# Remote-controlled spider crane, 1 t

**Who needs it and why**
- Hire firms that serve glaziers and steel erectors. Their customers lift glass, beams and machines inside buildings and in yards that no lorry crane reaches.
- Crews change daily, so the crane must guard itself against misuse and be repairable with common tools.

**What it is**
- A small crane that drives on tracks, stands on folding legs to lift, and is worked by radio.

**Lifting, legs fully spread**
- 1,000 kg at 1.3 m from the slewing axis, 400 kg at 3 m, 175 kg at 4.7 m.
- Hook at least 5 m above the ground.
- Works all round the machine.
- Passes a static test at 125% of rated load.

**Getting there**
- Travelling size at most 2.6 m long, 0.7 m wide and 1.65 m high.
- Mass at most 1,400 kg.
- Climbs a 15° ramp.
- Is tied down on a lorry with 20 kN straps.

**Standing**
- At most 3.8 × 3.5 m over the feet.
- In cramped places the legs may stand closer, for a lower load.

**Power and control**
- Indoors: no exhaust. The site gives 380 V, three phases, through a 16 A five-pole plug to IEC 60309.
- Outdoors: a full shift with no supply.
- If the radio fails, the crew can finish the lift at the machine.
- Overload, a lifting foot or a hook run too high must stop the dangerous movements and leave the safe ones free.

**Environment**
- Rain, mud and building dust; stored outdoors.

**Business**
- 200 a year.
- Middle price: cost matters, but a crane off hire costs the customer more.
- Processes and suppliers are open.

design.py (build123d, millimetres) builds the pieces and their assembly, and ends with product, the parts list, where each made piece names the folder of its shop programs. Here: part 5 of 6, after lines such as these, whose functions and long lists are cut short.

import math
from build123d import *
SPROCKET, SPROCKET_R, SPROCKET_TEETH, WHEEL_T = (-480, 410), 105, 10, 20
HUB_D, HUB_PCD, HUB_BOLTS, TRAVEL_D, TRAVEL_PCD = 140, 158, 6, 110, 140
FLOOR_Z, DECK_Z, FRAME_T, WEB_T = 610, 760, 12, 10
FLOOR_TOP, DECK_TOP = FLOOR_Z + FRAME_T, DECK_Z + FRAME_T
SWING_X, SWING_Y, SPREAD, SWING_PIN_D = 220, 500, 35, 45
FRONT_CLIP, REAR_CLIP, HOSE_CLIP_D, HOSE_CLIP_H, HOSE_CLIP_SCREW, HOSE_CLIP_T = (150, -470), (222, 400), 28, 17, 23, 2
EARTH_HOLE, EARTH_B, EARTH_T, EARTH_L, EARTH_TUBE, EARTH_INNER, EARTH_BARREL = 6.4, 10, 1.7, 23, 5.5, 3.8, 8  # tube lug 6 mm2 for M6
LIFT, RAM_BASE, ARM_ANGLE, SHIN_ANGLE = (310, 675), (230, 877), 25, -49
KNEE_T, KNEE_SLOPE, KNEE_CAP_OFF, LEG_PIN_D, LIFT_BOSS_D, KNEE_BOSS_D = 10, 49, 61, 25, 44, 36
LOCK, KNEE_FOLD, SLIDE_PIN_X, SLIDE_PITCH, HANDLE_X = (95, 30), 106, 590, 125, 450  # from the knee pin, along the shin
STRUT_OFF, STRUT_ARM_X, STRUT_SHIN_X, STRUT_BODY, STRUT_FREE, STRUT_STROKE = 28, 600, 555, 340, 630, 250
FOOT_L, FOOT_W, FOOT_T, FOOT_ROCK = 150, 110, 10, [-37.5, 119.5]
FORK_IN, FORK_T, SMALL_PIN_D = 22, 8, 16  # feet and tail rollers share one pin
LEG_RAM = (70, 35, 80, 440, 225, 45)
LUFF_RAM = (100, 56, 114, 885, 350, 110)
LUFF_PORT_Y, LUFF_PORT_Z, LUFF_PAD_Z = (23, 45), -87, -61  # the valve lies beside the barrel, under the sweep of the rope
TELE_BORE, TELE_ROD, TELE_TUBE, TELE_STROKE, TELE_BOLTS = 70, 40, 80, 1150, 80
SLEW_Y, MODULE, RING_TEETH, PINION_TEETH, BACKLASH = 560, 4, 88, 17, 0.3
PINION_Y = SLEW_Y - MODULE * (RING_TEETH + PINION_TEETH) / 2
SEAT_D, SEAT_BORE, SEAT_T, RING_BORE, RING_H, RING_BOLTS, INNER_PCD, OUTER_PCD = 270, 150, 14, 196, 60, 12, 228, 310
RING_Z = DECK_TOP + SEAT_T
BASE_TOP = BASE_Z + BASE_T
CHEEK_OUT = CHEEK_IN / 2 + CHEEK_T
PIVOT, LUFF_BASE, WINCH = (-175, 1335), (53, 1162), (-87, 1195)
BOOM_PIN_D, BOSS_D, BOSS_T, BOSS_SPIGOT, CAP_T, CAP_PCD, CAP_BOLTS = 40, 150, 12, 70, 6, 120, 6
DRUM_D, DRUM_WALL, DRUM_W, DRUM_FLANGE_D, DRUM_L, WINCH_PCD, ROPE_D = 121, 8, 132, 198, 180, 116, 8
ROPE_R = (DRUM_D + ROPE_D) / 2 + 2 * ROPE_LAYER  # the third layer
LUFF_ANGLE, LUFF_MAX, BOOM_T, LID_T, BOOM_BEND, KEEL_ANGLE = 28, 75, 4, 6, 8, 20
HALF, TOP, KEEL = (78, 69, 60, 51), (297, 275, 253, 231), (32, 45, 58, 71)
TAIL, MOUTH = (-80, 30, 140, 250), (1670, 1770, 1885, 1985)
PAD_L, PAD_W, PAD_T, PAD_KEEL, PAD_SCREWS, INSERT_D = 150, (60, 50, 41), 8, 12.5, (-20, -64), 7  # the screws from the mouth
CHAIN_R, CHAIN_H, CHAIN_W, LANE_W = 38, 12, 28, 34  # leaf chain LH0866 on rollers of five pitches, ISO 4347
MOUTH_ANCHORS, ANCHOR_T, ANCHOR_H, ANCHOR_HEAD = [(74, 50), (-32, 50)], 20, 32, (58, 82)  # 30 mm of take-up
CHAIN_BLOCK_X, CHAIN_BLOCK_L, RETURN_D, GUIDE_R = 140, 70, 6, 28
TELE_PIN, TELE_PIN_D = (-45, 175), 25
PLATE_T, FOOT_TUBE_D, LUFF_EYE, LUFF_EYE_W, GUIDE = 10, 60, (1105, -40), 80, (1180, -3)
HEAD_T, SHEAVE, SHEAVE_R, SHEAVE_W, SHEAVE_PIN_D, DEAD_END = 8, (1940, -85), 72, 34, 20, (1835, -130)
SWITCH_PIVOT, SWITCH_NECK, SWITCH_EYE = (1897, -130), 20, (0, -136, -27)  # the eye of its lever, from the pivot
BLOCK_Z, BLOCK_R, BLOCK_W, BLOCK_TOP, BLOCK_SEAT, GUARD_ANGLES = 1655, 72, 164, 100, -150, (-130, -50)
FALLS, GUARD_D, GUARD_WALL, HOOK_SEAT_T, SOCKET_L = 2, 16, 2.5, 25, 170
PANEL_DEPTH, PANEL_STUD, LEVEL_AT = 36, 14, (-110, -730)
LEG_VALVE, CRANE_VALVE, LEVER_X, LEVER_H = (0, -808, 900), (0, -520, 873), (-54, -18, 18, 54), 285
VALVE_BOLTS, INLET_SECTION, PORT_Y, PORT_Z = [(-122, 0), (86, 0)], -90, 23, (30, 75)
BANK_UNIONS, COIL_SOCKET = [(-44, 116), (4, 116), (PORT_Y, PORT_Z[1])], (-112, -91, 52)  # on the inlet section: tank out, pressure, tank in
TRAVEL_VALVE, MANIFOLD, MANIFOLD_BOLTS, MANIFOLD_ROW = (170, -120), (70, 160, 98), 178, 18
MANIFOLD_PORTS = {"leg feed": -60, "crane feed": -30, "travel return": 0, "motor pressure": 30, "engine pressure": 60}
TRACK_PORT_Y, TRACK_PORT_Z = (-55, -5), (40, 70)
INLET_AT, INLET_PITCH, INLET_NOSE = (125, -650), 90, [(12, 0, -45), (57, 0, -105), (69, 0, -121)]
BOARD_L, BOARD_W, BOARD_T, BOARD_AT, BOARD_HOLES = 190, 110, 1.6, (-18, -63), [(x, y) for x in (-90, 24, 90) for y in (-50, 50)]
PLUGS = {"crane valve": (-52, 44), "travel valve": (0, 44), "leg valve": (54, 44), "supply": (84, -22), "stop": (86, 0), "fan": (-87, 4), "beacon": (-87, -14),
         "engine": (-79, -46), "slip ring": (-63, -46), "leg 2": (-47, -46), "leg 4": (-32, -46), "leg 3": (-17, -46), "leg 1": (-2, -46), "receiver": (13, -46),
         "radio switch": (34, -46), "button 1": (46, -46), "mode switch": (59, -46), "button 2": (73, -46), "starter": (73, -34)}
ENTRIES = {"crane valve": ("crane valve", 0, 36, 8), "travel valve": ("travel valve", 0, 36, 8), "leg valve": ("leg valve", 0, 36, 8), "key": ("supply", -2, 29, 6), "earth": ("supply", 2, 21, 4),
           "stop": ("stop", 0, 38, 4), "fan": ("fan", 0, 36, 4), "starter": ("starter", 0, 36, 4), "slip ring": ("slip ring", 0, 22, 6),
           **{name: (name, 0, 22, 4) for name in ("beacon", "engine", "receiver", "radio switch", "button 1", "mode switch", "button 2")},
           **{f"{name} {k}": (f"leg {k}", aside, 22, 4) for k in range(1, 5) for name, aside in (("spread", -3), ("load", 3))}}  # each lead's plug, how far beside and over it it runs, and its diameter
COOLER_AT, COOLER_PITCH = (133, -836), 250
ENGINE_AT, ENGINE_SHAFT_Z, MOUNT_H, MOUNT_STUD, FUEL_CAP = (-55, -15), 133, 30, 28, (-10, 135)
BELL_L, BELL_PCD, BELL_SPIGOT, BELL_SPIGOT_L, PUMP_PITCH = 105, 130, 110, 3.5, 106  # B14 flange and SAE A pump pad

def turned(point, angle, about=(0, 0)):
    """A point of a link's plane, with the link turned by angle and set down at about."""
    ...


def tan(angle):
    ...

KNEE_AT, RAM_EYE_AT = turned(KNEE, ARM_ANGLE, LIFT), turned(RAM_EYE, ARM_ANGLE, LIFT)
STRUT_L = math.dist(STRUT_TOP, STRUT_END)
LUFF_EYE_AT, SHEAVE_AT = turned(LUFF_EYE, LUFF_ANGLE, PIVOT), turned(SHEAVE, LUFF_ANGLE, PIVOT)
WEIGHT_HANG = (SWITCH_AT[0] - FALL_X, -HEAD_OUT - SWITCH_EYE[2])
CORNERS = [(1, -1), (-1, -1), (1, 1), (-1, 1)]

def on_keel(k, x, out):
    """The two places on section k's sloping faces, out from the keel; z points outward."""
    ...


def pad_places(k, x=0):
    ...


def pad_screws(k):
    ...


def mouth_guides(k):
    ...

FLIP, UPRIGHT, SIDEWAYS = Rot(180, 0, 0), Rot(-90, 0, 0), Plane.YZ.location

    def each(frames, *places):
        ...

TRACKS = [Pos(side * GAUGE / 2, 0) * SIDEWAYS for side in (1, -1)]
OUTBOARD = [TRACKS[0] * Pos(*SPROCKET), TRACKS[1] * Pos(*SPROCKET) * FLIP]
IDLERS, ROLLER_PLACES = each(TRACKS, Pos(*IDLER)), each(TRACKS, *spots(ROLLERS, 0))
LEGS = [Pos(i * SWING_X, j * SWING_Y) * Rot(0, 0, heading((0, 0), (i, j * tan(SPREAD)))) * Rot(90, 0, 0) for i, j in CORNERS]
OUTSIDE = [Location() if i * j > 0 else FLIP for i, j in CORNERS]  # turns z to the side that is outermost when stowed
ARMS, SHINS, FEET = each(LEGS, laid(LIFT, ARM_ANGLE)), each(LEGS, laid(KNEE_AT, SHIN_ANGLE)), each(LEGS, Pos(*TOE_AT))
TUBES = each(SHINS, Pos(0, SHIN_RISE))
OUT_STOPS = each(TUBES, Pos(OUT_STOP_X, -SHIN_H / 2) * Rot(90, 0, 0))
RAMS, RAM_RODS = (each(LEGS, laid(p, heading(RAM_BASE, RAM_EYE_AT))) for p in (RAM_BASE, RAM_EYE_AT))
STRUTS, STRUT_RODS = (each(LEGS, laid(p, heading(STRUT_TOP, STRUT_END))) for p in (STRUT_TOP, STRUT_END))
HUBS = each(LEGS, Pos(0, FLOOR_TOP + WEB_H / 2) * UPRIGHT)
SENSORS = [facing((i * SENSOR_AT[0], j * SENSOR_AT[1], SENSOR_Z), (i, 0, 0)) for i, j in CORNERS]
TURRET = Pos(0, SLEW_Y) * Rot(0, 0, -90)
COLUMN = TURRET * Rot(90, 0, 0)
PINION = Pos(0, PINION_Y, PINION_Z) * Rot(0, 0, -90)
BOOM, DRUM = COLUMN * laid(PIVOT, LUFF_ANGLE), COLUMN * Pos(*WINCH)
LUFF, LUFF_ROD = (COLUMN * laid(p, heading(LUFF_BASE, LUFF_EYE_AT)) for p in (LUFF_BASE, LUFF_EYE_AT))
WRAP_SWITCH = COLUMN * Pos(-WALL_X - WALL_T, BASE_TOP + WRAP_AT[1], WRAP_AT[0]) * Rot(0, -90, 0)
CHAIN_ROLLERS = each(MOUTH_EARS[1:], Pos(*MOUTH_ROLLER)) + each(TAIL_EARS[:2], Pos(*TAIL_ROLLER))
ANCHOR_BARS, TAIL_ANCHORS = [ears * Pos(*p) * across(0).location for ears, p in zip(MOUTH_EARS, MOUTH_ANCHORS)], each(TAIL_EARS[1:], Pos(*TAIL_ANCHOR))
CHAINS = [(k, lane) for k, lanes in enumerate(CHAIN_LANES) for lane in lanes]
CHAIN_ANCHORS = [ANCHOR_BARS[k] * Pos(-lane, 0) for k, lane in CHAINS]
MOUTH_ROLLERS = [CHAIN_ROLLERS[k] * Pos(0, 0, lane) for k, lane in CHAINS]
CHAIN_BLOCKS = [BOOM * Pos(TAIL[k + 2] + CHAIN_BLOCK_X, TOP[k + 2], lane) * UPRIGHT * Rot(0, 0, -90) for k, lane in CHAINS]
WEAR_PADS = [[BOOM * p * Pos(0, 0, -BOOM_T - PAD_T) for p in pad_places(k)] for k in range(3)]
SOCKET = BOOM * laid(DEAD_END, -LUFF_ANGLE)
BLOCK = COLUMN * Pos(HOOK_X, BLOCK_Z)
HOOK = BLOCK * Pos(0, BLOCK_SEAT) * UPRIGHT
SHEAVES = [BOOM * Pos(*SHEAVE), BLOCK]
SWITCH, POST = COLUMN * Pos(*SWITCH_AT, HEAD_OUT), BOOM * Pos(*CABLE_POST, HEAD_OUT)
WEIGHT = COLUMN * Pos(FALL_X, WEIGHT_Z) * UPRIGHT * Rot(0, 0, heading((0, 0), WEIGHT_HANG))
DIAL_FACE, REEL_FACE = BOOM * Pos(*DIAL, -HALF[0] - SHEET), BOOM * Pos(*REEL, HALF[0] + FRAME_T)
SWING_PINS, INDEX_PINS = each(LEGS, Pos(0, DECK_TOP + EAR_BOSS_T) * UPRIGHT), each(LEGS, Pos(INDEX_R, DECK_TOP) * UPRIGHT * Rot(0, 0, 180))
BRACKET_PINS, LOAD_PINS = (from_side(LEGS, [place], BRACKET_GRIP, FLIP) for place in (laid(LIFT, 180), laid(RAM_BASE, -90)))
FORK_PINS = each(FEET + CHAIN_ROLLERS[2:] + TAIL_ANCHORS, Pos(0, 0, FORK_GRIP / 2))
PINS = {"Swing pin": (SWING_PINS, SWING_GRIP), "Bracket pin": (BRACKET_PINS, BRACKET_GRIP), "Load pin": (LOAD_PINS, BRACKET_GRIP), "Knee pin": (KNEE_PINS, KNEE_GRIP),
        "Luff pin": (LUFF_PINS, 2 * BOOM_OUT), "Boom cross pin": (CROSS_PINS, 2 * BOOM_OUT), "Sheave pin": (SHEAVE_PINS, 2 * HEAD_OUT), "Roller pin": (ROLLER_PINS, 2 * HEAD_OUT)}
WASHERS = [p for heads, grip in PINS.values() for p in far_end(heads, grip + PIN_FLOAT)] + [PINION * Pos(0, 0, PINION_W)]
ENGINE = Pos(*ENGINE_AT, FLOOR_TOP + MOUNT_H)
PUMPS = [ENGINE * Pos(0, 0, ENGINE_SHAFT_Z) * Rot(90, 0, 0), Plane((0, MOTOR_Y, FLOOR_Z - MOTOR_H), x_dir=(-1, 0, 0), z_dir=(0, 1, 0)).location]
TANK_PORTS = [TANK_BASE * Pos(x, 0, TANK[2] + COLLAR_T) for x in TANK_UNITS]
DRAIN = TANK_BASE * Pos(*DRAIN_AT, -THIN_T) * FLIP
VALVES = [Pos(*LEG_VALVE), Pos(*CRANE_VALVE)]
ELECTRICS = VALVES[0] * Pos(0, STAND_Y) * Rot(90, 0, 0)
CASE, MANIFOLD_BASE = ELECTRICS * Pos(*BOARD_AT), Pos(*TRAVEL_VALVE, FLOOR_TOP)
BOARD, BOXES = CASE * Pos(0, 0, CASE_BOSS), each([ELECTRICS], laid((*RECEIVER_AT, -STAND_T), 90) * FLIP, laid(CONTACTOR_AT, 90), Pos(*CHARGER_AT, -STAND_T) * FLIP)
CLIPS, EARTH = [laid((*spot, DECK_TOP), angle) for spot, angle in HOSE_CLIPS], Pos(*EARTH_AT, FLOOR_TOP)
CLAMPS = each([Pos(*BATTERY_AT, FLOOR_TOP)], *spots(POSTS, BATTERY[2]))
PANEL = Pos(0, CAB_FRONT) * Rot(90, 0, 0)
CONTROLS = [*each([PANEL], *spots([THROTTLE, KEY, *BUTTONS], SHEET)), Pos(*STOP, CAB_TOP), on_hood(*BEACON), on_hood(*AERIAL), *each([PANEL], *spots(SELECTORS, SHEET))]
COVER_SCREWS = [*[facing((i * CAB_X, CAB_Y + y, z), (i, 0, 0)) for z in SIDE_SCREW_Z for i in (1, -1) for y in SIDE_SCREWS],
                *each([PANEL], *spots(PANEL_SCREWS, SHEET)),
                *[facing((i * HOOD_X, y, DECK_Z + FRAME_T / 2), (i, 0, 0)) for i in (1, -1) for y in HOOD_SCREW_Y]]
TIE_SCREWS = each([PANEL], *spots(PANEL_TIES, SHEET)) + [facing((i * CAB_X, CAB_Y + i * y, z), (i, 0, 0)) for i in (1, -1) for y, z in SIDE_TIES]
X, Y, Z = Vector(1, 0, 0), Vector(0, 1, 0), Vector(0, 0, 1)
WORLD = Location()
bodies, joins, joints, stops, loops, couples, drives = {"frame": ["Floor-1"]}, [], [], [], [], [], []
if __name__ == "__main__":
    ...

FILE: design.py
    def point(frame, *p):
        return [round(v, 3) for v in (frame * Pos(*(p or (0, 0)))).position]

    def way(frame, v):
        return [round(c, 6) for c in (frame * Pos(Vector(v).normalized())).position - frame.position]

    def some(name, count, k=0):
        """The k-th set of count copies."""
        return [f"{name}-{k * count + n + 1}" for n in range(count)]

    def one(name, k=0):
        return f"{name}-{k + 1}"

    def put(copies, frame=WORLD, side=Z, travel=300):
        return [{"put": [copies] if isinstance(copies, str) else copies, "from": way(frame, side), "travel": travel}]

    def slid(copies, frame, *moves):
        return [{"put": copies, "path": [[round(v.length * c, 3) for c in way(frame, v)] for v in moves]}]

    def both(copies, frame, travel=150):
        """The first half of the copies from +z of the frame, the rest from -z."""
        half = len(copies) // 2
        return put(copies[:half], frame, Z, travel) + put(copies[half:], frame, -Z, travel)

    def singly(copies, places, travel=40):
        return [step for copy, place in zip(copies, places) for step in put(copy, place, Z, travel)]

    def group(name, first, *steps):
        return [{"group": name, "steps": [{"put": [first]}, *[s for part in steps for s in part]]}]

    def join(kind, first, *others):
        joins.extend([other, first, kind] for other in others)

    def joint(name, kind, on, copies, frame, axis=Z, **more):
        bodies[name] = list(copies)
        joints.append({"name": name, "type": kind, "on": on, "moves": name, "at": point(frame), "axis": way(frame, axis), **more})

    def drive(name, fixed, moving, rated, peak, speed):  # a cylinder's brake is its holding valve
        drives.append({"joint": name, "by": [fixed, moving], "rated": rated, "peak": peak, "speed": speed, "brake": True})

    PIN_NAMES = [one(name, k) for name, (heads, grip) in PINS.items() for k in range(len(heads))]
    WASHER_NAMES = some("Swing washer", 4) + some("End washer", len(WASHERS) - 4)

    def pinned(name, k, body):
        """A headed pin goes in, and its washer and bolt go on the far end."""
        (heads, grip), n = PINS[name], PIN_NAMES.index(one(name, k))
        bodies[body] += [one(name, k), WASHER_NAMES[n], one("End bolt", n)]
        return put(one(name, k), heads[k], Z, grip + 10) + put(WASHER_NAMES[n], heads[k], -Z, 20) + put(one("End bolt", n), heads[k], -Z, 25)

    def clipped(k, body):
        bodies[body] += [one("Fork pin", k), one("Circlip", k)]
        join("snap", one("Fork pin", k), one("Circlip", k))
        return put(one("Fork pin", k), FORK_PINS[k], Z, 60) + put(one("Circlip", k), FORK_PINS[k], -X, 25)

    # ---- Undercarriage (all welds are MAG)
    order = [{"put": ["Cross tube-1"]}] + put("Riser-1") + put("Riser-2") + put("Cross tube-2", side=-Z)
    for tube in some("Cross tube", 2):
        join("weld", tube, *some("Riser", 2), *some("Inner track plate", 2))
    for k, out in enumerate(OUTBOARD):
        for plate in (one("Inner track plate", k), one("Outer track plate", k)):
            join("weld", plate, one("Track lid", k), one("Tension plate", k))
        order += put(one("Inner track plate", k), out) + put(one("Tension plate", k), out) + put(one("Outer track plate", k), out) + put(one("Track lid", k))
    for k, (side, out) in enumerate(zip(("right", "left"), OUTBOARD)):
        hub, disc, bar, axle, lined = one("Idler hub", k), one("Idler disc", k), one("Yoke bar", k), one("Track axle", 6 + k), some("Wheel bush", 2, 6 + k)
        joint(f"{side} track", "hinge", "frame", [one("Travel hub", k), one("Sprocket", k), *some("Sprocket screw", HUB_BOLTS, k)], TRACKS[k] * Pos(*SPROCKET))
        joint(f"{side} idler", "hinge", "frame", [hub, disc, *lined, *some("Wheel seal", 2, 6 + k)], IDLERS[k])
        couples.append({"follows": f"{side} idler", "drive": f"{side} track", "between": [disc, one("Sprocket", k)], "belt": one("Track", k)})
        drive(f"{side} track", one("Travel motor", k), one("Travel hub", k), 450, 500, 120)
        join("weld", hub, disc)
        join("press", hub, *lined, *some("Wheel seal", 2, 6 + k))
        join("weld", bar, *some("Yoke arm", 2, k))
        order += put(one("Tension nut", k), side=-Z) + put(one("Tension bolt", k), side=-Y, travel=700)
        order += group(f"{side} idler", hub, put(disc, out), both(lined, IDLERS[k]), both(some("Wheel seal", 2, 6 + k), IDLERS[k]))
        order += group(f"{side} yoke", bar, put(some("Yoke arm", 2, k), side=Y), put(f"@{side} idler", side=Y), put(axle, out))
        order += put(f"@{side} yoke", side=Y) + both(some("Axle bolt", 2, 6 + k), IDLERS[k], 40)
        for n in range(3 * k, 3 * k + 3):
            roller, lined, seals = one("Track roller", n), some("Wheel bush", 2, n), some("Wheel seal", 2, n)
            joint(f"roller {n + 1}", "hinge", "frame", [roller, *lined, *seals], ROLLER_PLACES[n])
            join("press", roller, *lined, *seals)
            order += group(f"roller {n + 1}", roller, both(lined, ROLLER_PLACES[n]), both(seals, ROLLER_PLACES[n]), put(one("Track axle", n), out))
            order += put(f"@roller {n + 1}", side=-Z, travel=150) + both(some("Axle bolt", 2, n), ROLLER_PLACES[n], 40)
        order += put([one("Travel motor", k), one("Travel hub", k)], out) + slid(some("Travel motor bolt", HUB_BOLTS, k), out, -120 * Z, -300 * X)
        order += put(one("Sprocket", k), out) + put(some("Sprocket screw", HUB_BOLTS, k), out) + [{"put": [one("Track", k)], "in_place": "wound"}]  # endless: it is levered on over the slackened idler
        order += put(one("Tension cover", k), out) + put(some("Tension cover bolt", 2, k), out)  # once the track is tensioned through the windows
    order = [{"group": "undercarriage", "steps": order}]

    # ---- Main frame
    WEBS = [*some("Side web", 2), *some("Cross web", 2), *some("Neck web", 4), *some("End web", 2)]
    join("weld", "Floor-1", *WEBS, *some("Lashing loop", 2), *some("Swing stop", 8), *some("Ear boss", 4, 1))
    join("weld", "Deck-1", *WEBS, "Ring seat-1", *some("Ear boss", 4))
    for k in (0, 1):
        join("weld", one("Side web", k), *some("Lashing eye", 2, k))
    order += [{"put": ["Floor-1"]}] + put(WEBS[:2]) + put(WEBS[2:4]) + put(WEBS[4:8]) + put(WEBS[8:]) + put(some("Swing stop", 8)) + put("Deck-1") + put("Ring seat-1") + both(some("Ear boss", 8), WORLD) + put(some("Lashing loop", 2), side=-Z)
    order += both(some("Lashing eye", 4), SIDEWAYS)

    # ---- Legs: the brackets go on now, the rest when the covers are shut
    legs_on = []
    for k, (leg, (i, j)) in enumerate(zip(LEGS, CORNERS)):
        swing, lift, knee, slide, foot = (f"{name} {k + 1}" for name in ("swing", "lift", "knee", "slide", "foot"))
        hub, tie, arm, shin, inner, sole = (one(name, k) for name in ("Swing hub", "Bracket tie", "Arm", "Shin", "Inner leg", "Foot plate"))
        cheeks, webs, plates, eyes, lugs = (some(name, 2, k) for name in ("Bracket cheek", "Bracket web", "Knee plate", "Knee boss", "Foot lug"))
        ram, strut = [one(name, k) for name in ("Leg barrel", "Leg lock valve", "Leg rod")], [one("Strut tube", k), one("Strut rod", k)]
        index, knee_lock, slide_lock = (one(name, k) for name in ("Index pin", "Knee lock pin", "Slide lock pin"))
        guide, flag, doublers = one("Index sleeve", k), one("Sensor flag", k), some("Shin doubler", 2, k)
        pin_stops, pad, stop_bolt = [one("Pin stop", k), one("Pin stop", 4 + k), *some("Pin stop", 2, 4 + k)], one("Stop pad", k), one("Stop bolt", k)
        on_arm, on_shin = [one("Lift boss", k), *plates, one("Knee cap", k), one("Strut lug", k)], [*eyes, one("Handle", k), one("Strut lug", 4 + k), *doublers, pad, one("Shin bar", k)]
        posts, heel_stop = some("Swing stop", 2, k), one("Knee stop", k)
        drawn = math.dist(RAM_BASE, RAM_EYE_AT) - LEG_RAM[3]

        joint(f"index pin {k + 1}", "slide", "frame", [index], INDEX_PINS[k], range=[0, 85], loose=True)
        joint(swing, "hinge", "frame", [hub, tie, *cheeks, *webs, guide, *some("Swing bush", 2, k), flag, *pin_stops[:2]], HUBS[k], Z * i * j, range=[0, 90 - SPREAD], holds_by=[index, webs[1]])
        joint(lift, "hinge", swing, [arm, *on_arm, heel_stop, *pin_stops[2:], *some("Lift bush", 2, k), one("Buffer", k), one("Strut screw", k)], ARMS[k], range=[-5, 90 - ARM_ANGLE])
        joint(f"leg barrel {k + 1}", "hinge", swing, ram[:2], RAMS[k])
        joint(f"leg rod {k + 1}", "slide", f"leg barrel {k + 1}", ram[2:], RAM_RODS[k], X, range=[-drawn, LEG_RAM[4] - drawn])
        joint(f"knee lock {k + 1}", "slide", lift, [knee_lock], SHINS[k] * Pos(*LOCK) * OUTSIDE[k], range=[0, 110], loose=True)
        joint(knee, "hinge", lift, [shin, *on_shin, stop_bolt, one("Strut screw", 4 + k)], SHINS[k], range=[-KNEE_FOLD, 0], holds_by=[knee_lock, eyes[1]], after={lift: 90 - ARM_ANGLE, slide: -3 * SLIDE_PITCH})
        joint(f"strut {k + 1}", "hinge", lift, strut[:1], STRUTS[k])
        joint(f"strut rod {k + 1}", "slide", f"strut {k + 1}", strut[1:], STRUT_RODS[k], X, range=[STRUT_FREE - STRUT_STROKE - STRUT_L, STRUT_FREE - STRUT_L])
        joint(f"slide lock {k + 1}", "slide", knee, [slide_lock], TUBES[k] * Pos(SLIDE_PIN_X, 0) * OUTSIDE[k], range=[0, 80], loose=True)
        joint(slide, "slide", knee, [inner, one("Toe plate", k), one("Toe lug", k)], TUBES[k] * Pos(SLIDE_PIN_X, 0), X, range=[-3 * SLIDE_PITCH, 0], holds_by=[slide_lock, inner])
        joint(foot, "hinge", slide, [sole, *lugs], FEET[k], range=FOOT_ROCK, holds_by="load", after={lift: 10})
        loops.append({"between": [f"leg rod {k + 1}", lift], "at": point(RAM_RODS[k]), "axis": way(leg, Z)})
        loops.append({"between": [f"strut rod {k + 1}", knee], "at": point(STRUT_RODS[k]), "axis": way(leg, Z)})
        stops += [{"joint": swing, "at": end, "between": [cheek, post]} for end, cheek, post in zip((0, 90 - SPREAD), cheeks[::i * j], posts)]
        stops += [{"joint": knee, "at": 0, "between": [shin, heel_stop]}, {"joint": slide, "at": 0, "between": [inner, stop_bolt]}]
        stops += [{"joint": knee, "at": -KNEE_FOLD, "between": [shin, one("Buffer", k)]}, {"joint": slide, "at": -3 * SLIDE_PITCH, "between": [inner, eyes[1]]}]
        drive(lift, ram[0], ram[2], 14900, 16500, 9)  # 70 mm bore at 180 and 200 bar, on a lever of 215 mm with the foot down; under a lifted load its check valves hold it, to 20.7 kN m

        for cheek in cheeks:
            join("weld", cheek, hub, tie, *webs)
        join("weld", hub, *webs, flag)
        join("weld", webs[1], guide)
        join("weld", cheeks[i * j > 0], *pin_stops[:2])
        join("weld", plates[i * j > 0], *pin_stops[2:])
        join("press", hub, *some("Swing bush", 2, k))
        join("weld", arm, *on_arm)
        join("weld", heel_stop, *plates)
        join("press", on_arm[0], *some("Lift bush", 2, k))
        join("weld", shin, *on_shin)
        for eye in eyes:
            join("weld", eye, *doublers)
        join("weld", one("Toe plate", k), inner, one("Toe lug", k))
        join("weld", sole, *lugs)

        order += group(swing, hub, put(webs, leg, X), put(guide, leg), put(tie, leg, X), both(cheeks, leg), put(flag, leg, -X), put(pin_stops[:2], BRACKET_PINS[k]), both(some("Swing bush", 2, k), HUBS[k]))
        order += put(one("Leg sensor", k), SENSORS[k], Z, 80) + put(one("Sensor nut", k), SENSORS[k], Z, 80)
        order += put(f"@{swing}", leg, X) + pinned("Swing pin", k, "frame") + put(index, travel=200)
        legs_on += group(lift, arm, put(on_arm[0], leg), put(on_arm[4], ARMS[k], -Y), both(plates, leg), put(pin_stops[2:], BRACKET_PINS[k]), put(heel_stop, SHINS[k], X), put(on_arm[3], leg, turned((1, 0), KNEE_SLOPE)), both(some("Lift bush", 2, k), leg), put(one("Buffer", k), ARMS[k], -Y))
        legs_on += put(f"@{lift}", leg, X) + pinned("Bracket pin", k, swing)
        legs_on += put(ram, RAMS[k], Y, 120) + pinned("Load pin", k, swing) + pinned("Knee pin", 2 * k + 1, lift)
        legs_on += group(knee, shin, put(eyes, leg), both(doublers, leg), put([on_shin[2], on_shin[-1]], SHINS[k], Y), put([on_shin[3], pad], SHINS[k], -Y))
        legs_on += put(f"@{knee}", SHINS[k], X) + pinned("Knee pin", 2 * k, lift) + put(knee_lock, leg * OUTSIDE[k], Z, 120)
        legs_on += put(strut, STRUTS[k], -Y, 150) + put([one("Strut screw", k), one("Strut screw", 4 + k)], leg, -Z, 80)
        legs_on += group(foot, sole, put(lugs))
        legs_on += group(slide, inner, put(one("Toe plate", k), SHINS[k], X), put(one("Toe lug", k), SHINS[k], X), put(f"@{foot}", SHINS[k], X), clipped(k, foot))
        legs_on += put(f"@{slide}", SHINS[k], X, 220) + put(stop_bolt, OUT_STOPS[k], Z, 30) + put(slide_lock, leg * OUTSIDE[k], Z, 100)

    # ---- Slew drive
    PINION_END = [WASHER_NAMES[-1], one("End bolt", len(PIN_NAMES))]
    CHEEKS, WALLS = some("Column cheek", 2), some("Column wall", 2)
    joint("slew", "hinge", "frame", ["Slew gear ring-1", "Column base-1", *CHEEKS, *WALLS, *some("Pin boss", 4), *some("Pin cap", 2), *some("Lock cap", 2), *some("Lock bolt", 2), *some("Cap bolt", 4 * CAP_BOLTS), *some("Column pin", 2),
          *some("Column screw", RING_BOLTS), "Union rotor-1", "Union plate-1", *some("Union plate screw", 4), "Winch reducer-1", "Bearing housing-1", "Winch bearing outer-1", *some("Winch screw", 8),
          "Wrap switch-1", *some("Wrap screw", 2)], TURRET * Pos(0, 0, RING_Z + RING_H / 2))
    joint("pinion", "hinge", "frame", ["Slew shaft-1", "Pinion-1", *PINION_END], PINION)
    couples.append({"follows": "pinion", "drive": "slew", "ratio": -RING_TEETH / PINION_TEETH, "between": ["Pinion-1", "Slew gear ring-1"]})
    drive("slew", "Slew reducer-1", "Slew shaft-1", 1800, 2000, 6)
    order += put(["Slew reducer-1", "Slew shaft-1"], side=-Z) + put(some("Reducer bolt", 4)) + put("Pinion-1") + put(PINION_END[0]) + put(PINION_END[1])
    order += put(["Union stator-1", "Union rotor-1"]) + put(some("Union screw", 4), travel=400) + put(["Slew inner ring-1", "Slew gear ring-1"]) + put(some("Ring screw", RING_BOLTS))

    order += put("Pinion guard-1", side=-Y, travel=150) + put(some("Hose clip", 4)) + put(some("Deck screw", 6))

    # ---- Power unit and electrics
    for k, (name, first) in enumerate((("Engine", "Engine covers-1"), ("Motor", "Motor cowl-1"))):
        joint(f"{name.lower()} shaft", "hinge", "frame", [f"{name} shaft-1", f"{name} coupling-1", f"{name} pump shaft-1"], PUMPS[k])
        fitted = [f"{name} coupling-1", one("Bell housing", k), some("Bell screw", 4, k), [f"{name} pump-1", f"{name} pump shaft-1"], some("Pump screw", 2, k)]
        order += [{"group": name.lower(), "steps": [{"put": [f"{name}-1", first, f"{name} shaft-1"]}, *[s for copies in fitted for s in put(copies, PUMPS[k])]]}]
    order += put("@motor", side=-Z) + put(some("Motor bolt", 4)) + slid(some("Motor nut", 2), WORLD, -16 * Z, -200 * X) + slid(some("Motor nut", 2, 1), WORLD, -16 * Z, 200 * X)
    order += group("mounted engine", "@engine", put(some("Engine mount", 4), side=-Z), slid(some("Engine nut", 2), WORLD, 17 * Z, -200 * X), slid(some("Engine nut", 2, 1), WORLD, 17 * Z, 200 * X))
    order += put(some("Frame bolt", 6)) + put("Travel valve-1") + put(some("Travel valve screw", 2)) + put("@mounted engine", travel=500) + put(some("Engine nut", 4, 1), side=-Z)
    order += put("@undercarriage", side=-Z) + put(some("Frame nut", 6), side=-Z, travel=40)
    join("weld", "Tank floor-1", *some("Tank wall", 2), "Drain boss-1")
    join("weld", "Tank lid-1", *some("Tank wall", 2))
    join("weld", *some("Tank wall", 2))
    order += group("tank", "Tank floor-1", put("Drain boss-1", DRAIN), put("Tank wall-1"), put("Tank wall-2", travel=450), put("Tank lid-1"), put("Drain plug-1", DRAIN),
                   put(["Filler-1", "Strainer-1", "Return filter-1"], travel=400), put(some("Tank unit screw", 6)))
    order += put("@tank", travel=500) + put(some("Tank bolt", 4), travel=500)
    join("clamp", "Battery-1", "Main fuse-1", "Earth clamp-1")
    join("weld", "Battery strap-1", "Battery saddle-1")
    order += group("hold-down", "Battery saddle-1", put("Battery strap-1"))
    order += put("Battery-1") + put("@hold-down") + put(["Main fuse-1", "Earth clamp-1"]) + put("Oil cooler-1") + put(some("Floor screw", 4), travel=400)
    order += put(["Inlet-1", "Inlet cap-1"], side=-Z, travel=40) + put(some("Floor screw", 2, 2), side=-Z, travel=40)
    join("snap", "Floor-1", "Mains grommet-1")
    order += put(["Mains grommet-1", "Earth terminal-1"]) + put("Earth screw-1")
    order += group("high stand", "High stand-1", put(["Receiver-1", "Charger-1"], BOXES[2]), put(some("Box screw", 2) + some("Box screw", 2, 2), BOXES[2]))
    order += put("@high stand", travel=400) + put("Low stand-1", travel=400) + put(some("Stand bolt", 4), travel=400)
    for copies in (["Controller case-1", "Contactor-1"], some("Box screw", 2, 1) + some("Box screw", 2, 3), "Controller board-1", some("Board screw", 6), "Case lid-1", some("Case screw", 4)):
        order += put(copies, ELECTRICS)
    order += put(some("Valve bank", 2)) + put(some("Valve screw", 4)) + put(some("Lever knob", 4, 1))
    order += slid(some("Valve nut", 4)[::2], WORLD, -16 * Z, -200 * X) + slid(some("Valve nut", 4)[1::2], WORLD, -16 * Z, 30 * Y, 300 * Z)

    # ---- Covers
    HOOD_SIDES, SCREWS = ["Right hood side-1", "Left hood side-1"], some("Cover screw", len(COVER_SCREWS))
    join("weld", "Hood top-1", *HOOD_SIDES, "Intake duct-1")
    NUTS, MOUNTS, TIES = some("Clinch nut", 14), some("Tie mount", len(TIE_SCREWS)), some("Tie screw", len(TIE_SCREWS))
    join("press", "Cabinet lid-1", *NUTS[:4])
    join("press", HOOD_SIDES[1], *NUTS[10:])
    join("glue", "Cabinet lid-1", "Lever seal-1", "Level-1")
    join("clamp", "Engine-1", "Tail pipe-1")
    join("weld", "Cabinet side-2", "Side tab-1")
    for name, welded, nuts, n in (("Cabinet side-1", [], NUTS[7:10], 5), ("Cabinet side-2", put("Side tab-1", side=-X), NUTS[4:7], 7)):
        join("press", name, *nuts)
        order += group(name.lower(), name, welded, slid(nuts, WORLD, 40 * Y, 500 * Z), put(MOUNTS[n:n + 2], TIE_SCREWS[n], -Z), put(TIES[n:n + 2], TIE_SCREWS[n]))
    order += put("@cabinet side-1", side=X, travel=60) + put("@cabinet side-2", side=-X, travel=60) + both(SCREWS[:4], SIDEWAYS, 30)
    order += group("lid", "Cabinet lid-1", slid(NUTS[:2], WORLD, -40 * X, -60 * Z), slid(NUTS[2:4], WORLD, 40 * X, -60 * Z), put(["Stop button-1", "Lever seal-1", "Level-1"]), put("Panel nut-5", side=-Z))
    order += put("@lid") + both(SCREWS[4:8], SIDEWAYS, 30) + put(some("Lever knob", 4))
    order += group("panel", "Cabinet panel-1", both(["Throttle-1", "Key switch-1", *some("Push button", 2), "Mode switch-1", "Radio switch-1", *some("Panel nut", 4), "Panel nut-8", "Panel nut-9"], PANEL),
                   put(MOUNTS[:5], PANEL, -Z), put(TIES[:5], PANEL)) + put("@panel", PANEL) + put(SCREWS[8:14], PANEL)
    order += group("hood", "Hood top-1", both(HOOD_SIDES, SIDEWAYS), put("Intake duct-1", side=-Z), slid(NUTS[10:], WORLD, 20 * X, -500 * Z), both(["Beacon-1", "Aerial-1", "Panel nut-6", "Panel nut-7"], CONTROLS[5]))
    order += put("@hood", travel=600) + both(SCREWS[14:], SIDEWAYS, 30) + put("Tail pipe-1", side=X) + put("Hatch-1", side=-X) + put(some("Thumb screw", 4), side=-X)

    # ---- Column and winch
    FLANGES = some("Drum flange", 2)
    join("weld", "Column base-1", *CHEEKS, *WALLS)
    for k, cheek in enumerate(CHEEKS):
        join("weld", cheek, *WALLS, one("Pin boss", k), one("Pin boss", 2 + k))
    join("weld", "Drum barrel-1", *FLANGES)
    join("linked", "Drum barrel-1", "Wound rope-1")
    join("press", "Bearing housing-1", "Winch bearing outer-1")
    join("press", "Winch shaft-1", "Winch bearing inner-1")
    joint("winch", "hinge", "slew", ["Winch shaft-1", "Drum barrel-1", *FLANGES, "Wound rope-1", "Winch bearing inner-1"], DRUM, -Z)
    drive("winch", "Winch reducer-1", "Winch shaft-1", 480, 530, 200)
    order += group("column", "Column base-1", put(WALLS), both(CHEEKS, COLUMN), both(["Pin boss-1", "Pin boss-3", "Pin boss-2", "Pin boss-4"], COLUMN))
    order += put("@column") + put(some("Column screw", RING_BOLTS), travel=60) + put("Union plate-1", travel=700) + put(some("Union plate screw", 4), travel=700)
    order += group("drum", "Drum barrel-1", both(FLANGES, DRUM)) + put("@drum", COLUMN, -X) + put(["Winch reducer-1", "Winch shaft-1"], COLUMN)
    order += group("winch bearing", "Bearing housing-1", put(["Winch bearing outer-1", "Winch bearing inner-1"], COLUMN)) + put("@winch bearing", COLUMN, -Z) + both(some("Winch screw", 8), COLUMN)

    def capped(k):
        return put(one("Column pin", k), COLUMN) + both([one("Lock cap", k), one("Pin cap", k)], COLUMN) + both(some("Cap bolt", 2 * CAP_BOLTS, k), COLUMN) + put(one("Lock bolt", k), COLUMN)

    # ---- Boom, nested from the tip outward
    SECTIONS, STAGES = ("Base", "Second", "Third", "Tip"), ("luff", "telescope", "third section", "tip section")
    joint("luff", "hinge", "slew", [], BOOM, range=[-LUFF_ANGLE, LUFF_MAX - LUFF_ANGLE], holds_by=["Luff barrel-1", "Luff rod-1"])
    for k in (1, 2, 3):
        joint(STAGES[k], "slide", STAGES[k - 1], [], BOOM * Pos(MOUTH[k - 1], TELE_PIN[1]), X, range=[0, TELE_STROKE])
    for k in (2, 3):
        couples.append({"follows": STAGES[k], "drive": STAGES[k - 1], "ratio": 1, "cable": True})
    drive("luff", "Luff barrel-1", "Luff rod-1", 29000, 32200, 5)  # 100 mm bore at 180 and 200 bar, on its least lever of 205 mm
    drive("telescope", "Tele rod-1", "Tele barrel-1", 69000, 77000, 45)  # 70 mm bore at 180 and 200 bar; the pads run greased
    drawn = math.dist(LUFF_BASE, LUFF_EYE_AT) - LUFF_RAM[3]
    joint("luff barrel", "hinge", "slew", ["Luff barrel-1", "Luff valve-1"], LUFF)
    joint("luff rod", "slide", "luff barrel", ["Luff rod-1"], LUFF_ROD, X, range=[-drawn, LUFF_RAM[4] - drawn])
    loops.append({"between": ["luff rod", "luff"], "at": point(LUFF_ROD), "axis": way(BOOM, Z)})

    def fixed(body, steps):
        """Steps whose copies all belong to that body."""
        bodies[body] += [copy for step in steps for copy in step["put"]]
        return steps

    def carried(body):
        return [body, *[name for j in joints if j["on"] == body for name in carried(j["moves"])]]

    def sheave_in(k, name, body, side):
        wheel, inners, outers = f"{name.capitalize()}-1", some("Sheave bearing inner", 2, k), some("Sheave bearing outer", 2, k)
        joint(name, "hinge", body, [wheel, *outers], SHEAVES[k])
        join("press", wheel, *outers)
        bodies[body] += inners
        return (group(name, wheel, both([outers[0], inners[0], outers[1], inners[1]], BOOM)) + put(f"@{name}", SHEAVES[k], side)
                + fixed(body, put(some("Sheave spacer", 2, k), SHEAVES[k], side)) + pinned("Sheave pin", k, body))

    def roller_in(roller, bush, place, body, side):
        title = roller.lower().replace("-", " ")
        joint(title, "hinge", body, [roller, bush], place)
        join("press", roller, bush)
        return group(title, roller, put(bush, BOOM)) + put(f"@{title}", BOOM, side, 100)

    def of_chains(name, stage):
        return [one(name, n) for n, (k, lane) in enumerate(CHAINS) if k == stage]

    for k in (3, 2, 1, 0):
        body, (shell, lid, collar, bulkhead) = STAGES[k], (f"{SECTIONS[k]} {name}-1" for name in ("shell", "lid", "collar", "bulkhead"))
        bodies[body].append(shell)
        join("weld", shell, lid, bulkhead)
        welded = put(lid, BOOM, Y) + put(bulkhead, BOOM, -X)
        if k:
            join("weld", bulkhead, *some("Tail ear", 2, k - 1))
            welded += put(some("Tail ear", 2, k - 1), BOOM, -X)
        if k < 3:
            join("weld", shell, collar)
            ears = some(f"{SECTIONS[k]} ear", 2)
            join("weld", lid, *ears)
            welded += put(collar, BOOM, X) + put(ears, BOOM, Y)
        if k < 2:
            join("weld", collar, one("Chain fork", k))
            holder = ("Anchor bar-1", "Anchor post-1")[k]
            join("weld", holder, *ears, *[lid] * k)
            welded += put(one("Chain fork", k), BOOM, X) + put(holder, BOOM, Y)
        else:
            join("weld", lid, *of_chains("Chain block", k - 2))
            welded += put(of_chains("Chain block", k - 2), BOOM, Y)
        if k == 3:
            join("weld", shell, "Head plate-1", *some("Head cheek", 2))
            for keeper in some("Rope keeper", 2):
                join("weld", keeper, *some("Head cheek", 2))
            join("weld", "Head cheek-1", "Cable post-1")
            welded += put("Head plate-1", BOOM, X) + both(some("Head cheek", 2), BOOM) + put(some("Rope keeper", 2), BOOM, -Y) + put("Cable post-1", BOOM)
        if k == 0:
            join("weld", shell, *some("Heel plate", 2), *some("Luff lug", 2), *some("Lifting eye", 2), "Reel pad-1")
            join("weld", "Heel tube-1", *some("Heel plate", 2))
            join("weld", "Pin stop-17", "Luff lug-2", "Lug boss-2")
            for n in (0, 1):
                join("weld", one("Luff lug", n), one("Lug boss", n), "Lug tie-1")
            welded += [s for name in ("Heel plate", "Luff lug", "Lug boss", "Lifting eye") for s in both(some(name, 2), BOOM)]
            welded += put(["Heel tube-1", "Reel pad-1"], BOOM) + put("Lug tie-1", BOOM, -Y) + put("Pin stop-17", BOOM, -Z)
        steps = fixed(body, welded)
        if k:
            tops, keels, sides = (some(name, 2, k - 1) for name in ("Top pad", "Keel puck", "Side puck"))
            join("press", shell, *keels, *sides)
            steps += fixed(body, put(tops, BOOM, Y, 40) + put(some("Top pad screw", 4, k - 1), BOOM, Y, 40) + singly(keels, each([BOOM], *on_keel(k, 0, 0))) + both(sides, BOOM))
        if k in (1, 2):
            steps += roller_in(one("Tail roller", k - 1), one("Tail bush", k - 1), CHAIN_ROLLERS[k + 1], body, -Y) + clipped(3 + k, body)
        if k > 1:
            steps += clipped(4 + k, body)  # the pin takes a return rope's eye
        if k == 1:
            steps += put(["Tele barrel-1", "Tele rod-1"], BOOM, -X, 1400) + fixed(body, put(some("Tele screw", 4), BOOM, -X))
            bodies[body].append("Tele barrel-1")
        if k == 3:
            steps += sheave_in(0, "head sheave", body, -Y) + put("Wedge socket-1", SOCKET, -Y) + fixed(body, put(some("Sheave spacer", 2, 2), SOCKET, -Y)) + pinned("Sheave pin", 2, body)
            steps += put("Overwind switch-1", BOOM) + fixed(body, put("Switch screw-1", BOOM))
            joint("switch", "hinge", body, ["Overwind switch-1"], SWITCH, slack=True)
            joint("socket", "hinge", body, ["Wedge socket-1"], SOCKET, slack=True)
        else:
            guides, screws = some("Side puck", 18)[6 + 4 * k:10 + 4 * k], some("Puck screw", 4, k)
            steps += fixed(body, singly(guides, [BOOM * p * FLIP for p in mouth_guides(k)], 30) + singly(some("Puck nut", 4, k) + screws, 2 * each([BOOM], *mouth_guides(k))))
            steps += slid([f"@{STAGES[k + 1]}"], BOOM, (MOUTH[k] - TAIL[k + 1] + 12) * X, *[5 * Y] * (k < 2), 300 * X)  # a tail roller is lifted over the rope's fork
            drawn_out = {copy: [400 * c for c in way(BOOM, X)] for stage in carried(STAGES[k + 1]) for copy in bodies[stage]}
            for n, pad in enumerate(some(f"{SECTIONS[k]} pad", 2)):
                inserts = some("Pad insert", 4, k)[n::2]
                join("press", pad, *inserts)  # knurled, and set in hot
                bodies[body] += [pad, *inserts]
                steps += group(pad.lower(), pad, put(inserts, WEAR_PADS[k][n], Z, 20)) + [{**put(f"@{pad.lower()}", BOOM, X, PAD_L + 20)[0], "aside": drawn_out}]
            steps += fixed(body, singly(some("Pad key", 2, k), each([BOOM], *pad_places(k))) + singly(some("Pad screw", 4, k), each([BOOM], *pad_screws(k))))
        if k < 2:  # the two nuts set the tension of chain and return rope
            for anchor, lock, nut in zip(*[of_chains(name, k) for name in ("Chain anchor", "Anchor lock nut", "Anchor nut")]):
                bodies[body] += [anchor, lock, nut]
                steps += group(anchor.lower(), anchor, put(lock, BOOM, -X, 60)) + [{**put(f"@{anchor.lower()}", BOOM, X, 60)[0], "aside": drawn_out}] + put(nut, BOOM, -X, 25)
        if k in (1, 2):
            for n in [n for n, (stage, lane) in enumerate(CHAINS) if stage == k - 1]:
                steps += roller_in(one("Mouth roller", n), one("Roller bush", n), MOUTH_ROLLERS[n], body, Y)
            steps += fixed(body, slid(of_chains("Roller spacer", 2 - k), BOOM, 40 * X, 100 * Y)) + pinned("Roller pin", k - 1, body)
        if k == 0:
            bodies[body].append("Tele rod-1")
            join("press", "Heel tube-1", *some("Heel bush", 2))
            joint("rope roller", "hinge", body, ["Rope roller-1"], BOOM * Pos(*GUIDE))
            joint("pointer", "hinge", body, ["Pointer-1"], DIAL_FACE, holds_by="load")
            steps += pinned("Boom cross pin", 0, body) + put("Rope roller-1", BOOM, (-0.2, -1), 200) + pinned("Boom cross pin", 1, body)
            steps += fixed(body, both(some("Heel bush", 2), BOOM) + put("Cable reel-1", BOOM) + put(some("Reel bolt", 2), BOOM) + put("Dial-1", BOOM, -Z) + put(some("Dial screw", 2), BOOM, -Z))
            steps += fixed(body, put("Pointer washer-1", BOOM, -Z) + put("Pointer washer-2", BOOM, -Z)) + put("Pointer-1", BOOM, -Z) + fixed(body, put("Pointer screw-1", BOOM, -Z))
        order += group(body, shell, steps)
    order += put(["Luff barrel-1", "Luff valve-1", "Luff rod-1"]) + capped(1) + put("@luff", BOOM, Y, 400) + capped(0) + pinned("Luff pin", 0, "luff")

    HOIST_RATIO = math.pi * ROPE_R / 180 / FALLS
    OVER_HOOK = math.degrees(math.acos(1 - BLOCK_R / SHEAVE_R))  # where the rope on the head sheave is plumb over the hook
    BLOCK_CHEEKS = some("Block cheek", 2)
    joint("hoist", "cord", "tip section", [*BLOCK_CHEEKS, "Block top-1", "Hook seat-1", "Thrust race-1"], COLUMN * Pos(*turned((SHEAVE_R, 0), OVER_HOOK, SHEAVE_AT)), -Y, range=[0, 5800])
    joint("hook", "hinge", "hoist", ["Hook-1", "Hook nut-1", "Hook pin-1", "Thrust washer-1"], HOOK)
    join("press", "Hook-1", "Hook pin-1")
    joint("overwind", "cord", "switch", ["Overwind weight-1"], SWITCH * Pos(*SWITCH_EYE), -Y, range=[-100, 0], holds_by="load")
    couples.append({"follows": "hoist", "drive": "winch", "ratio": HOIST_RATIO, "drum": "Drum barrel-1"})
    for cheek in BLOCK_CHEEKS:
        join("weld", cheek, "Block top-1", "Hook seat-1")
    order += group("hook block", "Hook seat-1", both(BLOCK_CHEEKS, BLOCK), put("Block top-1"), put(["Thrust race-1", "Thrust washer-1"], BLOCK, X), put("Hook-1", side=-Z), put("Hook nut-1", travel=60), put("Hook pin-1", BLOCK, X),
                   sheave_in(1, "block sheave", "hoist", X), fixed("hoist", put("Guard tube-1", BLOCK, -X) + put("Guard tube-2", BLOCK, X) + both(some("Guard bolt", 2) + some("Guard nut", 2), BLOCK)))
    order += [{"put": ["Wound rope-1"], "in_place": "wound"}] + put("Wrap switch-1", WRAP_SWITCH) + put(some("Wrap screw", 2), WRAP_SWITCH) + put("Overwind weight-1", side=X) + put("@hook block", side=X)
    order += legs_on

    # ======== Rope, chains, hoses and wires
    cables = []

    def station(body, frame, p, v):
        return [body, point(frame, *p), way(frame, v)]

    def lay(d, finish, *stations):
        cables.append({"d": d, "finish": finish, "through": [station(*s) for s in stations]})

    def wrap(body, frame, centre, r, *angles):
        """Stations round a wheel."""
        sense = 90 if angles[-1] > angles[0] else -90
        return [(body, frame, turned((r, 0), a, centre), turned((1, 0), a + sense)) for a in angles]

    ROPE, HOSE, WIRE = "#55565a steel", "black rubber", "#303030 plastic"
    BIGHT = wrap("hoist", BLOCK, (0, 0), BLOCK_R, 0, -45, -90, -135, -180)
    ROPE_OFF = 123  # where the rope leaves the drum
    lay(ROPE_D, ROPE, *wrap("slew", COLUMN, WINCH, ROPE_R, 270, 220, 170, ROPE_OFF), ("luff", DRUM * Rot(0, 0, ROPE_OFF), (ROPE_R, -200), -Y),
        *wrap("luff", BOOM, GUIDE, GUIDE_R, 95, 88), *wrap("tip section", COLUMN, SHEAVE_AT, SHEAVE_R, 116, OVER_HOOK))
    lay(ROPE_D, ROPE, *wrap("tip section", COLUMN, SHEAVE_AT, SHEAVE_R, OVER_HOOK, 36, 0), *BIGHT[:3])  # the same rope: its running fall
    lay(ROPE_D, ROPE, *BIGHT[2:], ("socket", SOCKET, (0, -SOCKET_L), Y))  # and its standing fall
    lay(3, ROPE, ("switch", SWITCH, SWITCH_EYE, -Y), ("overwind", WEIGHT, (math.hypot(*WEIGHT_HANG), 0), -Z))
    for (k, lane), anchor, end in zip(CHAINS, CHAIN_ANCHORS, CHAIN_BLOCKS):  # leaf chains pull the next section but one out; they are drawn round
        lay(8, ROPE, (STAGES[k], anchor, (0, 0, ANCHOR_HEAD[1]), Z), *wrap(STAGES[k + 1], CHAIN_ROLLERS[k] * Pos(0, 0, lane), (0, 0), CHAIN_R, 90, 45, 0, -45, -90), (STAGES[k + 2], end, (0, CHAIN_BLOCK_L, CHAIN_H / 2 + 1), -Y))
    for k in (0, 1):  # wire ropes pull it back; their ferrule and eye are left out
        outer, middle, inner = STAGES[k:k + 3]
        lay(RETURN_D, ROPE, (outer, BOOM, (MOUTH[k] + PLATE_T, KEEL[k] + 10), -X), *wrap(middle, CHAIN_ROLLERS[2 + k], (0, 0), GUIDE_R, 270, 225, 180, 135, 90), (inner, TAIL_ANCHORS[k], (-SMALL_PIN_D / 2, 0), X))

    # The ways inside the frame: each move goes to the coordinates given, or else to those of the line's end
    WAYS = {
        "engine suction": "y z975 z950,x-5 z905 z860,x z", "engine pressure": "x50 y x z", "motor suction": "y z", "motor pressure": "x90 z600 y-362 x50,y-318 y-202 y-158,z615 y z775 x z",
        "leg feed": "z1085 x-63 y-370 y-430,x-115 y-500 y-560,z1063 y-700 y-740,x y z", "crane feed": "z1050 x-45 y-368 x,y-412 y z", "travel return": "z763 x185,z807 z y-435 x y",
        "crane return": "z1065 y-660 z y", "cooler": "z1063 x z", "return": "z1060 y-460 y-440,z y-405 y-375,x y", "leg 1 A": "y-645 y-615,x100 y z x",
        "leg 2 A": "y-755 y-730,z940 y-680 y-665,x-125 y z880 z850,x-105 z x", "leg 3 A": "y-670 z813 x150 y-415 y-400,x y100 y135,z y",
        "leg 4 A": "y-670 z813 x-150 y-415 y-400,x y245 y275,z y", "right track A": "x-40 z570 y x z", "left track A": "x-40 z550 y-275 x-65,y-315 y-380 x,y-420 y z",
        "slew A": "y-455 z564 y-100 y-60,z y0 y80,x y", "winch A": "y-455 z564 y240 y300,x-60 y400 y470,x y z", "telescope A": "y-455 z564 y240 y300,x60 y400 y470,x y z",
        "luff A": "y-455 z564 y235 y275,x74 y410 y480,x y z", "leg 1 B": "y-610 y-580,x85 y z x", "leg 2 B": "y-645 y-630,x-125 y z880 z850,x-105 z x",
        "leg 3 B": "y-755 y-715,z945 y-645 x105 y-445 z x205 y160 x,y200 y", "leg 4 B": "y-635 z826 x-150 y-430 y-400,x-185 y20 y55,z y295 y325,x y",
        "right track B": "x100 x60,y-200 x0 z550 y-385 x y z", "left track B": "x95 x55,y-160 x-25 z595 y-400 x y z", "slew B": "y-441 z578 y90 y140,z y170 y220,x y",
        "winch B": "y-441 z578 y240 y300,x-60 y400 y470,x y z", "telescope B": "y-441 z578 y240 y300,x60 y400 y470,x y z", "luff B": "y-441 z578 y235 y275,x74 y410 y480,x y z",
        "starter plus": "y-620 y-600,x-145 y-430 y-405,x-180 y-55 y-30,x y10 y35,z y", "starter minus": "y-635 x155 y-577 x180,y-543 y-195 x105 z y x", "key feed": "y-780 z940 x y-930 z y",
        "key": "z745 x105 y-950 z785 y-935,z805 z825 x,z845 z y", "earth": "z725 x110 y-765 x80 z x y", "button 1": "z730 y-940 z773 x,z787 z y",
        "button 2": "z747 y-895,z733 z710 x95 z y-928 x,y-942 y", "stop": "z750 x100 z953 y-905,z967 z983 x,z997 z1013 y,z1027 z", "beacon": "z757 y-885,z743 z720 x-145 z1045 y x z",
        "mode switch": "z745 y-940 x80 z773 x,z787 z y", "radio switch": "z750 y-940 z773 x,z787 z y", "receiver": "z747 y-890,z733 z x-145 y x",
        "aerial": "x-135 y-690 z1055 y-395 z1095 x y z", "leg valve": "z735 x-83 x-107,y x-145 z x", "crane valve": "z752 y-940,z728 z690 x-125 z y-672 x-145,y-648 y x",
        "travel valve": "z740 y-980 x48 x72,z735 x110 y-695 z785 y-532 y-508,z y-430 x y", "fan": "z750 x-150 y-820 x80 y z x",
        "engine": "z745 x-130 z768 x-135,z782 z915 y-702 x-125,y-688 y-490 z860 x y-35 z y", "throttle": "y-925 x-75 z1065 y-360 x-70,y-340 y-210 z x-120 y x", "starter": "z735 x85 z x",
        "mains": "y x z", "motor": "z x y", "frame earth": "x-40 z x", "charger mains": "x110 y x z", "charger": "z865 x-150 y-750 y-730,z y x",
        "spread 1": "z720 y-945 x105 z690 y-505 x55 y x78 x92,z x", "load 1": "z720 y-935 x110 y-685 z753 x125,z767 z y x", "spread 2": "z x-145 y-815 x85 y x",
        "load 2": "z742 y-910,z728 z705 x105 y x-125 z x", "spread 3": "z725 y-955 x105 z685 y-452 y-438,z y-405 x210 y415 x85 y x", "load 3": "z745 y-940 z710 x105 y-405 x y-375 z y",
        "spread 4": "z635 y-935 x30 z605 x-45 y-192 x-55,y-178 y390 z y x", "load 4": "z715 x105 y-410 x z760 y275 z790 y338 y352,z y",
        "slip ring": "z710 y-960 x30 z600 x70 y-820 y-800,z580 y240 y260,z600 y x z",
    }

    def line(name, d, finish, start, end, *beyond, rise=None):
        corners, radius = [Vector(p) for p in (start, rise) if p], 5 * math.ceil(0.62 * d)
        for move in WAYS[name].split():
            goals = {word[0]: word[1:] for word in move.split(",")}
            corners.append(Vector([float(goals[axis] or last) if axis in goals else now for axis, now, last in zip("xyz", corners[-1], end)]))
        corners[-1] = Vector(end)
        legs = [(b - a).normalized() for a, b in zip(corners, corners[1:])]
        stations = [(corners[0], legs[0])]
        for corner, before, after in zip(corners[1:], legs, legs[1:]):
            reach = radius * tan(before.get_angle(after) / 2)
            crown = corner + (after - before).normalized() * (math.hypot(radius, reach) - radius)
            stations += [(corner - before * reach, before), (crown, before + after), (corner + after * reach, after)]
        lay(d, finish, *[("frame", WORLD, p, v) for p, v in [*stations, (corners[-1], legs[-1])]], *beyond)

    def lead(name, finish, end, *beyond):
        """From its plug on the board, through the entry of the controller's case."""
        plug, aside, over, d = ENTRIES[name]
        x, y = PLUGS[plug]
        line(name, d, finish, point(BOARD, x + aside, y, BOARD_T), end, *beyond, rise=point(BOARD, x + aside, y, BOARD_T + over))

    def back_of(k):
        return point(CONTROLS[k], 0, 0, -PANEL_DEPTH)

    # ---- Oil: strainer, either pump, travel valve. Its change-over feeds the tracks (at rest, half to each), the leg valve or the crane valve, never two of them.
    # One return runs through the tank galleries of all three, the cooler and the filter.
    LEG_BANK, CRANE_BANK = VALVES
    COOLER, UNION = Pos(*COOLER_AT, FLOOR_TOP), Pos(0, SLEW_Y, FLOOR_TOP)
    PORTS = {name: point(MANIFOLD_BASE, -MANIFOLD_ROW, y, MANIFOLD[2] + 6) for name, y in MANIFOLD_PORTS.items()}
    (LEG_OUT, LEG_FEED, LEG_IN), (CRANE_OUT, CRANE_FEED, CRANE_IN) = ([point(bank, INLET_SECTION, *p) for p in BANK_UNIONS] for bank in VALVES)
    for k, (name, side) in enumerate((("engine", 1), ("motor", -1))):
        line(f"{name} suction", 20, HOSE, point(TANK_PORTS[1], 0, 36 * side, 25), point(PUMPS[k], 0, 42, BELL_L + 28))
        line(f"{name} pressure", 14, HOSE, point(PUMPS[k], 42 * side, -8, BELL_L + 36), PORTS[f"{name} pressure"])
    line("leg feed", 14, HOSE, PORTS["leg feed"], LEG_FEED)
    line("crane feed", 14, HOSE, PORTS["crane feed"], CRANE_FEED)
    line("travel return", 14, HOSE, PORTS["travel return"], CRANE_IN)
    line("crane return", 14, HOSE, CRANE_OUT, LEG_IN)
    line("cooler", 14, HOSE, LEG_OUT, point(COOLER, 0, -16, 345))
    line("return", 14, HOSE, point(COOLER, 0, 70, 345), point(TANK_PORTS[2], 0, -36, 35))
    for n, (z, side) in enumerate(zip(PORT_Z, (-1, 1))):  # the two ports of each spool
        port = "AB"[n]
        for k, (leg, (i, j)) in enumerate(zip(LEGS, CORNERS)):
            clip = point(CLIPS[k], -8 * side * i, 0, HOSE_CLIP_H) if j < 0 else point(CLIPS[k], 0, 0, HOSE_CLIP_H + 8 * side * i)
            on = X * i if j < 0 else Y
            line(f"leg {k + 1} {port}", 12, HOSE, point(LEG_BANK, LEVER_X[(3, 0, 2, 1)[k]], PORT_Y, z), clip, ("frame", WORLD, Vector(clip) + 6 * on, on),
                 (f"swing {k + 1}", leg, (15, 860, 9 * side), (0.55, 1)), (f"swing {k + 1}", leg, (150, 1040, 11 * side), (1, 1)), (f"leg barrel {k + 1}", RAMS[k], (100, 190, 12 * side), (42, -30)))
        for name, y, i in zip(("right", "left"), TRACK_PORT_Y, (1, -1)):
            line(f"{name} track {port}", 12, HOSE, point(MANIFOLD_BASE, -MANIFOLD[0] / 2 - 8, y, TRACK_PORT_Z[n]), point(TRACKS[(1 - i) // 2], SPROCKET[0], SPROCKET[1] + TRAVEL_D / 2, i * (8 * side - 127)))
        line(f"slew {port}", 12, HOSE, point(CRANE_BANK, LEVER_X[0], PORT_Y, z), (-15 * side, PINION_Y - 52, DECK_Z - 210))
        for k, name in enumerate(("winch", "telescope", "luff")):
            line(f"{name} {port}", 12, HOSE, point(CRANE_BANK, LEVER_X[k + 1], PORT_Y, z), point(UNION, 20 * (k - 1), -10 * side))
        high = BASE_TOP + 50 + 10 * side  # from the union's rotor through the column's walls
        lay(12, HOSE, ("slew", COLUMN, (28, high, -10), X), ("slew", COLUMN, (112, high, -35), (1, 0, -0.6)), ("slew", COLUMN, (160, high + 15, -105), (0, 0.3, -1)),
            ("slew", COLUMN, (95 + 20 * side, high + 80, -165 - 6 * side), (-1, 0.9, 0)), ("slew", COLUMN, (35 + 55 * side, 1190, -150), Y), ("luff barrel", LUFF, (450, LUFF_PORT_Y[1 - n], LUFF_PORT_Z), X))
        lay(12, HOSE, ("slew", COLUMN, (-28, high, -10), -X), ("slew", COLUMN, (-112, high, -35), (-1, 0.1, -0.3)), ("slew", COLUMN, (-215 + 8 * side, 1090, -70), (-0.5, 1, 0)),
            ("luff", COLUMN, (-375 + 9 * side, 1350, -40 - 9 * side), (-0.55, 1, 0)), ("luff", BOOM, (-95, TELE_PIN[1] + 60, -15 * side), X), ("luff", BOOM, (TELE_PIN[0] - 20, TELE_PIN[1] + 60, -15 * side), X))
        lay(12, HOSE, ("slew", COLUMN, (-28, high, 10), -X), ("slew", COLUMN, (-112, high, 30), (-1, 0, 0.4)), ("slew", COLUMN, (-185, high + 30, 105), (0, 0.5, 1)),
            ("slew", COLUMN, (-115 + 14 * side, 1040 + 8 * side, 205), (0.4, 1, 0.7)), ("slew", DRUM, (15 * side, -52, CHEEK_OUT + 135), Y))

    # ---- Wires
    line("starter plus", 10, "red plastic", point(CLAMPS[0], 0, 18, 15), point(ENGINE, -95, 70, ENGINE_SHAFT_Z + 45))
    line("starter minus", 10, WIRE, point(CLAMPS[1], 0, 18, 15), point(ENGINE, 92, 95, 75))
    line("key feed", 5, "red plastic", point(CLAMPS[0], 0, -18, 30), point(CONTROLS[1], 5, 0, -PANEL_DEPTH))
    lead("key", "red plastic", point(CONTROLS[1], -5, 0, -PANEL_DEPTH))
    lead("earth", WIRE, point(CLAMPS[1], 0, -18, 9))
    for name, k in (("button 1", 2), ("button 2", 3), ("stop", 4), ("beacon", 5), ("mode switch", 7), ("radio switch", 8)):
        lead(name, WIRE, back_of(k))
    lead("receiver", WIRE, point(BOXES[0], 30, -42, 30))
    line("aerial", 3, WIRE, point(BOXES[0], -30, -42, 30), point(CONTROLS[6], 0, 0, -PANEL_STUD))
    lead("leg valve", WIRE, point(LEG_BANK, *COIL_SOCKET))
    lead("crane valve", WIRE, point(CRANE_BANK, *COIL_SOCKET))

    lead("travel valve", WIRE, point(MANIFOLD_BASE, MANIFOLD_ROW, -MANIFOLD[1] / 2, MANIFOLD[2] + 58))
    lead("fan", WIRE, point(COOLER, -27, 60, 235))
    lead("engine", WIRE, point(ENGINE, -120, 70, ENGINE_SHAFT_Z + 45))
    line("throttle", 6, WIRE, back_of(0), point(ENGINE, -45, 95, 260))  # to the governor's lever under the fuel tank, away from the exhaust
    lead("starter", WIRE, point(BOXES[1], 20, -42, 46))
    line("mains", 10, HOSE, point(Pos(*INLET_AT, FLOOR_Z), 10, -36, -45), point(BOXES[1], -30, -15, 75))
    line("motor", 9, HOSE, point(BOXES[1], -30, 5, 75), point(PUMPS[1], 125, 0, -185))
    line("frame earth", 3.8, "#9cb92d plastic", point(BOXES[1], -5, 42, 75), point(EARTH, EARTH_L - EARTH_B / 2, 0, EARTH_TUBE / 2))
    line("charger mains", 6, HOSE, point(BOXES[1], -15, -42, 25), point(BOXES[2], 70, 42, 24))
    line("charger", 6, "red plastic", point(BOXES[2], -70, -42, 24), point(CLAMPS[0], -14, 0, 30))
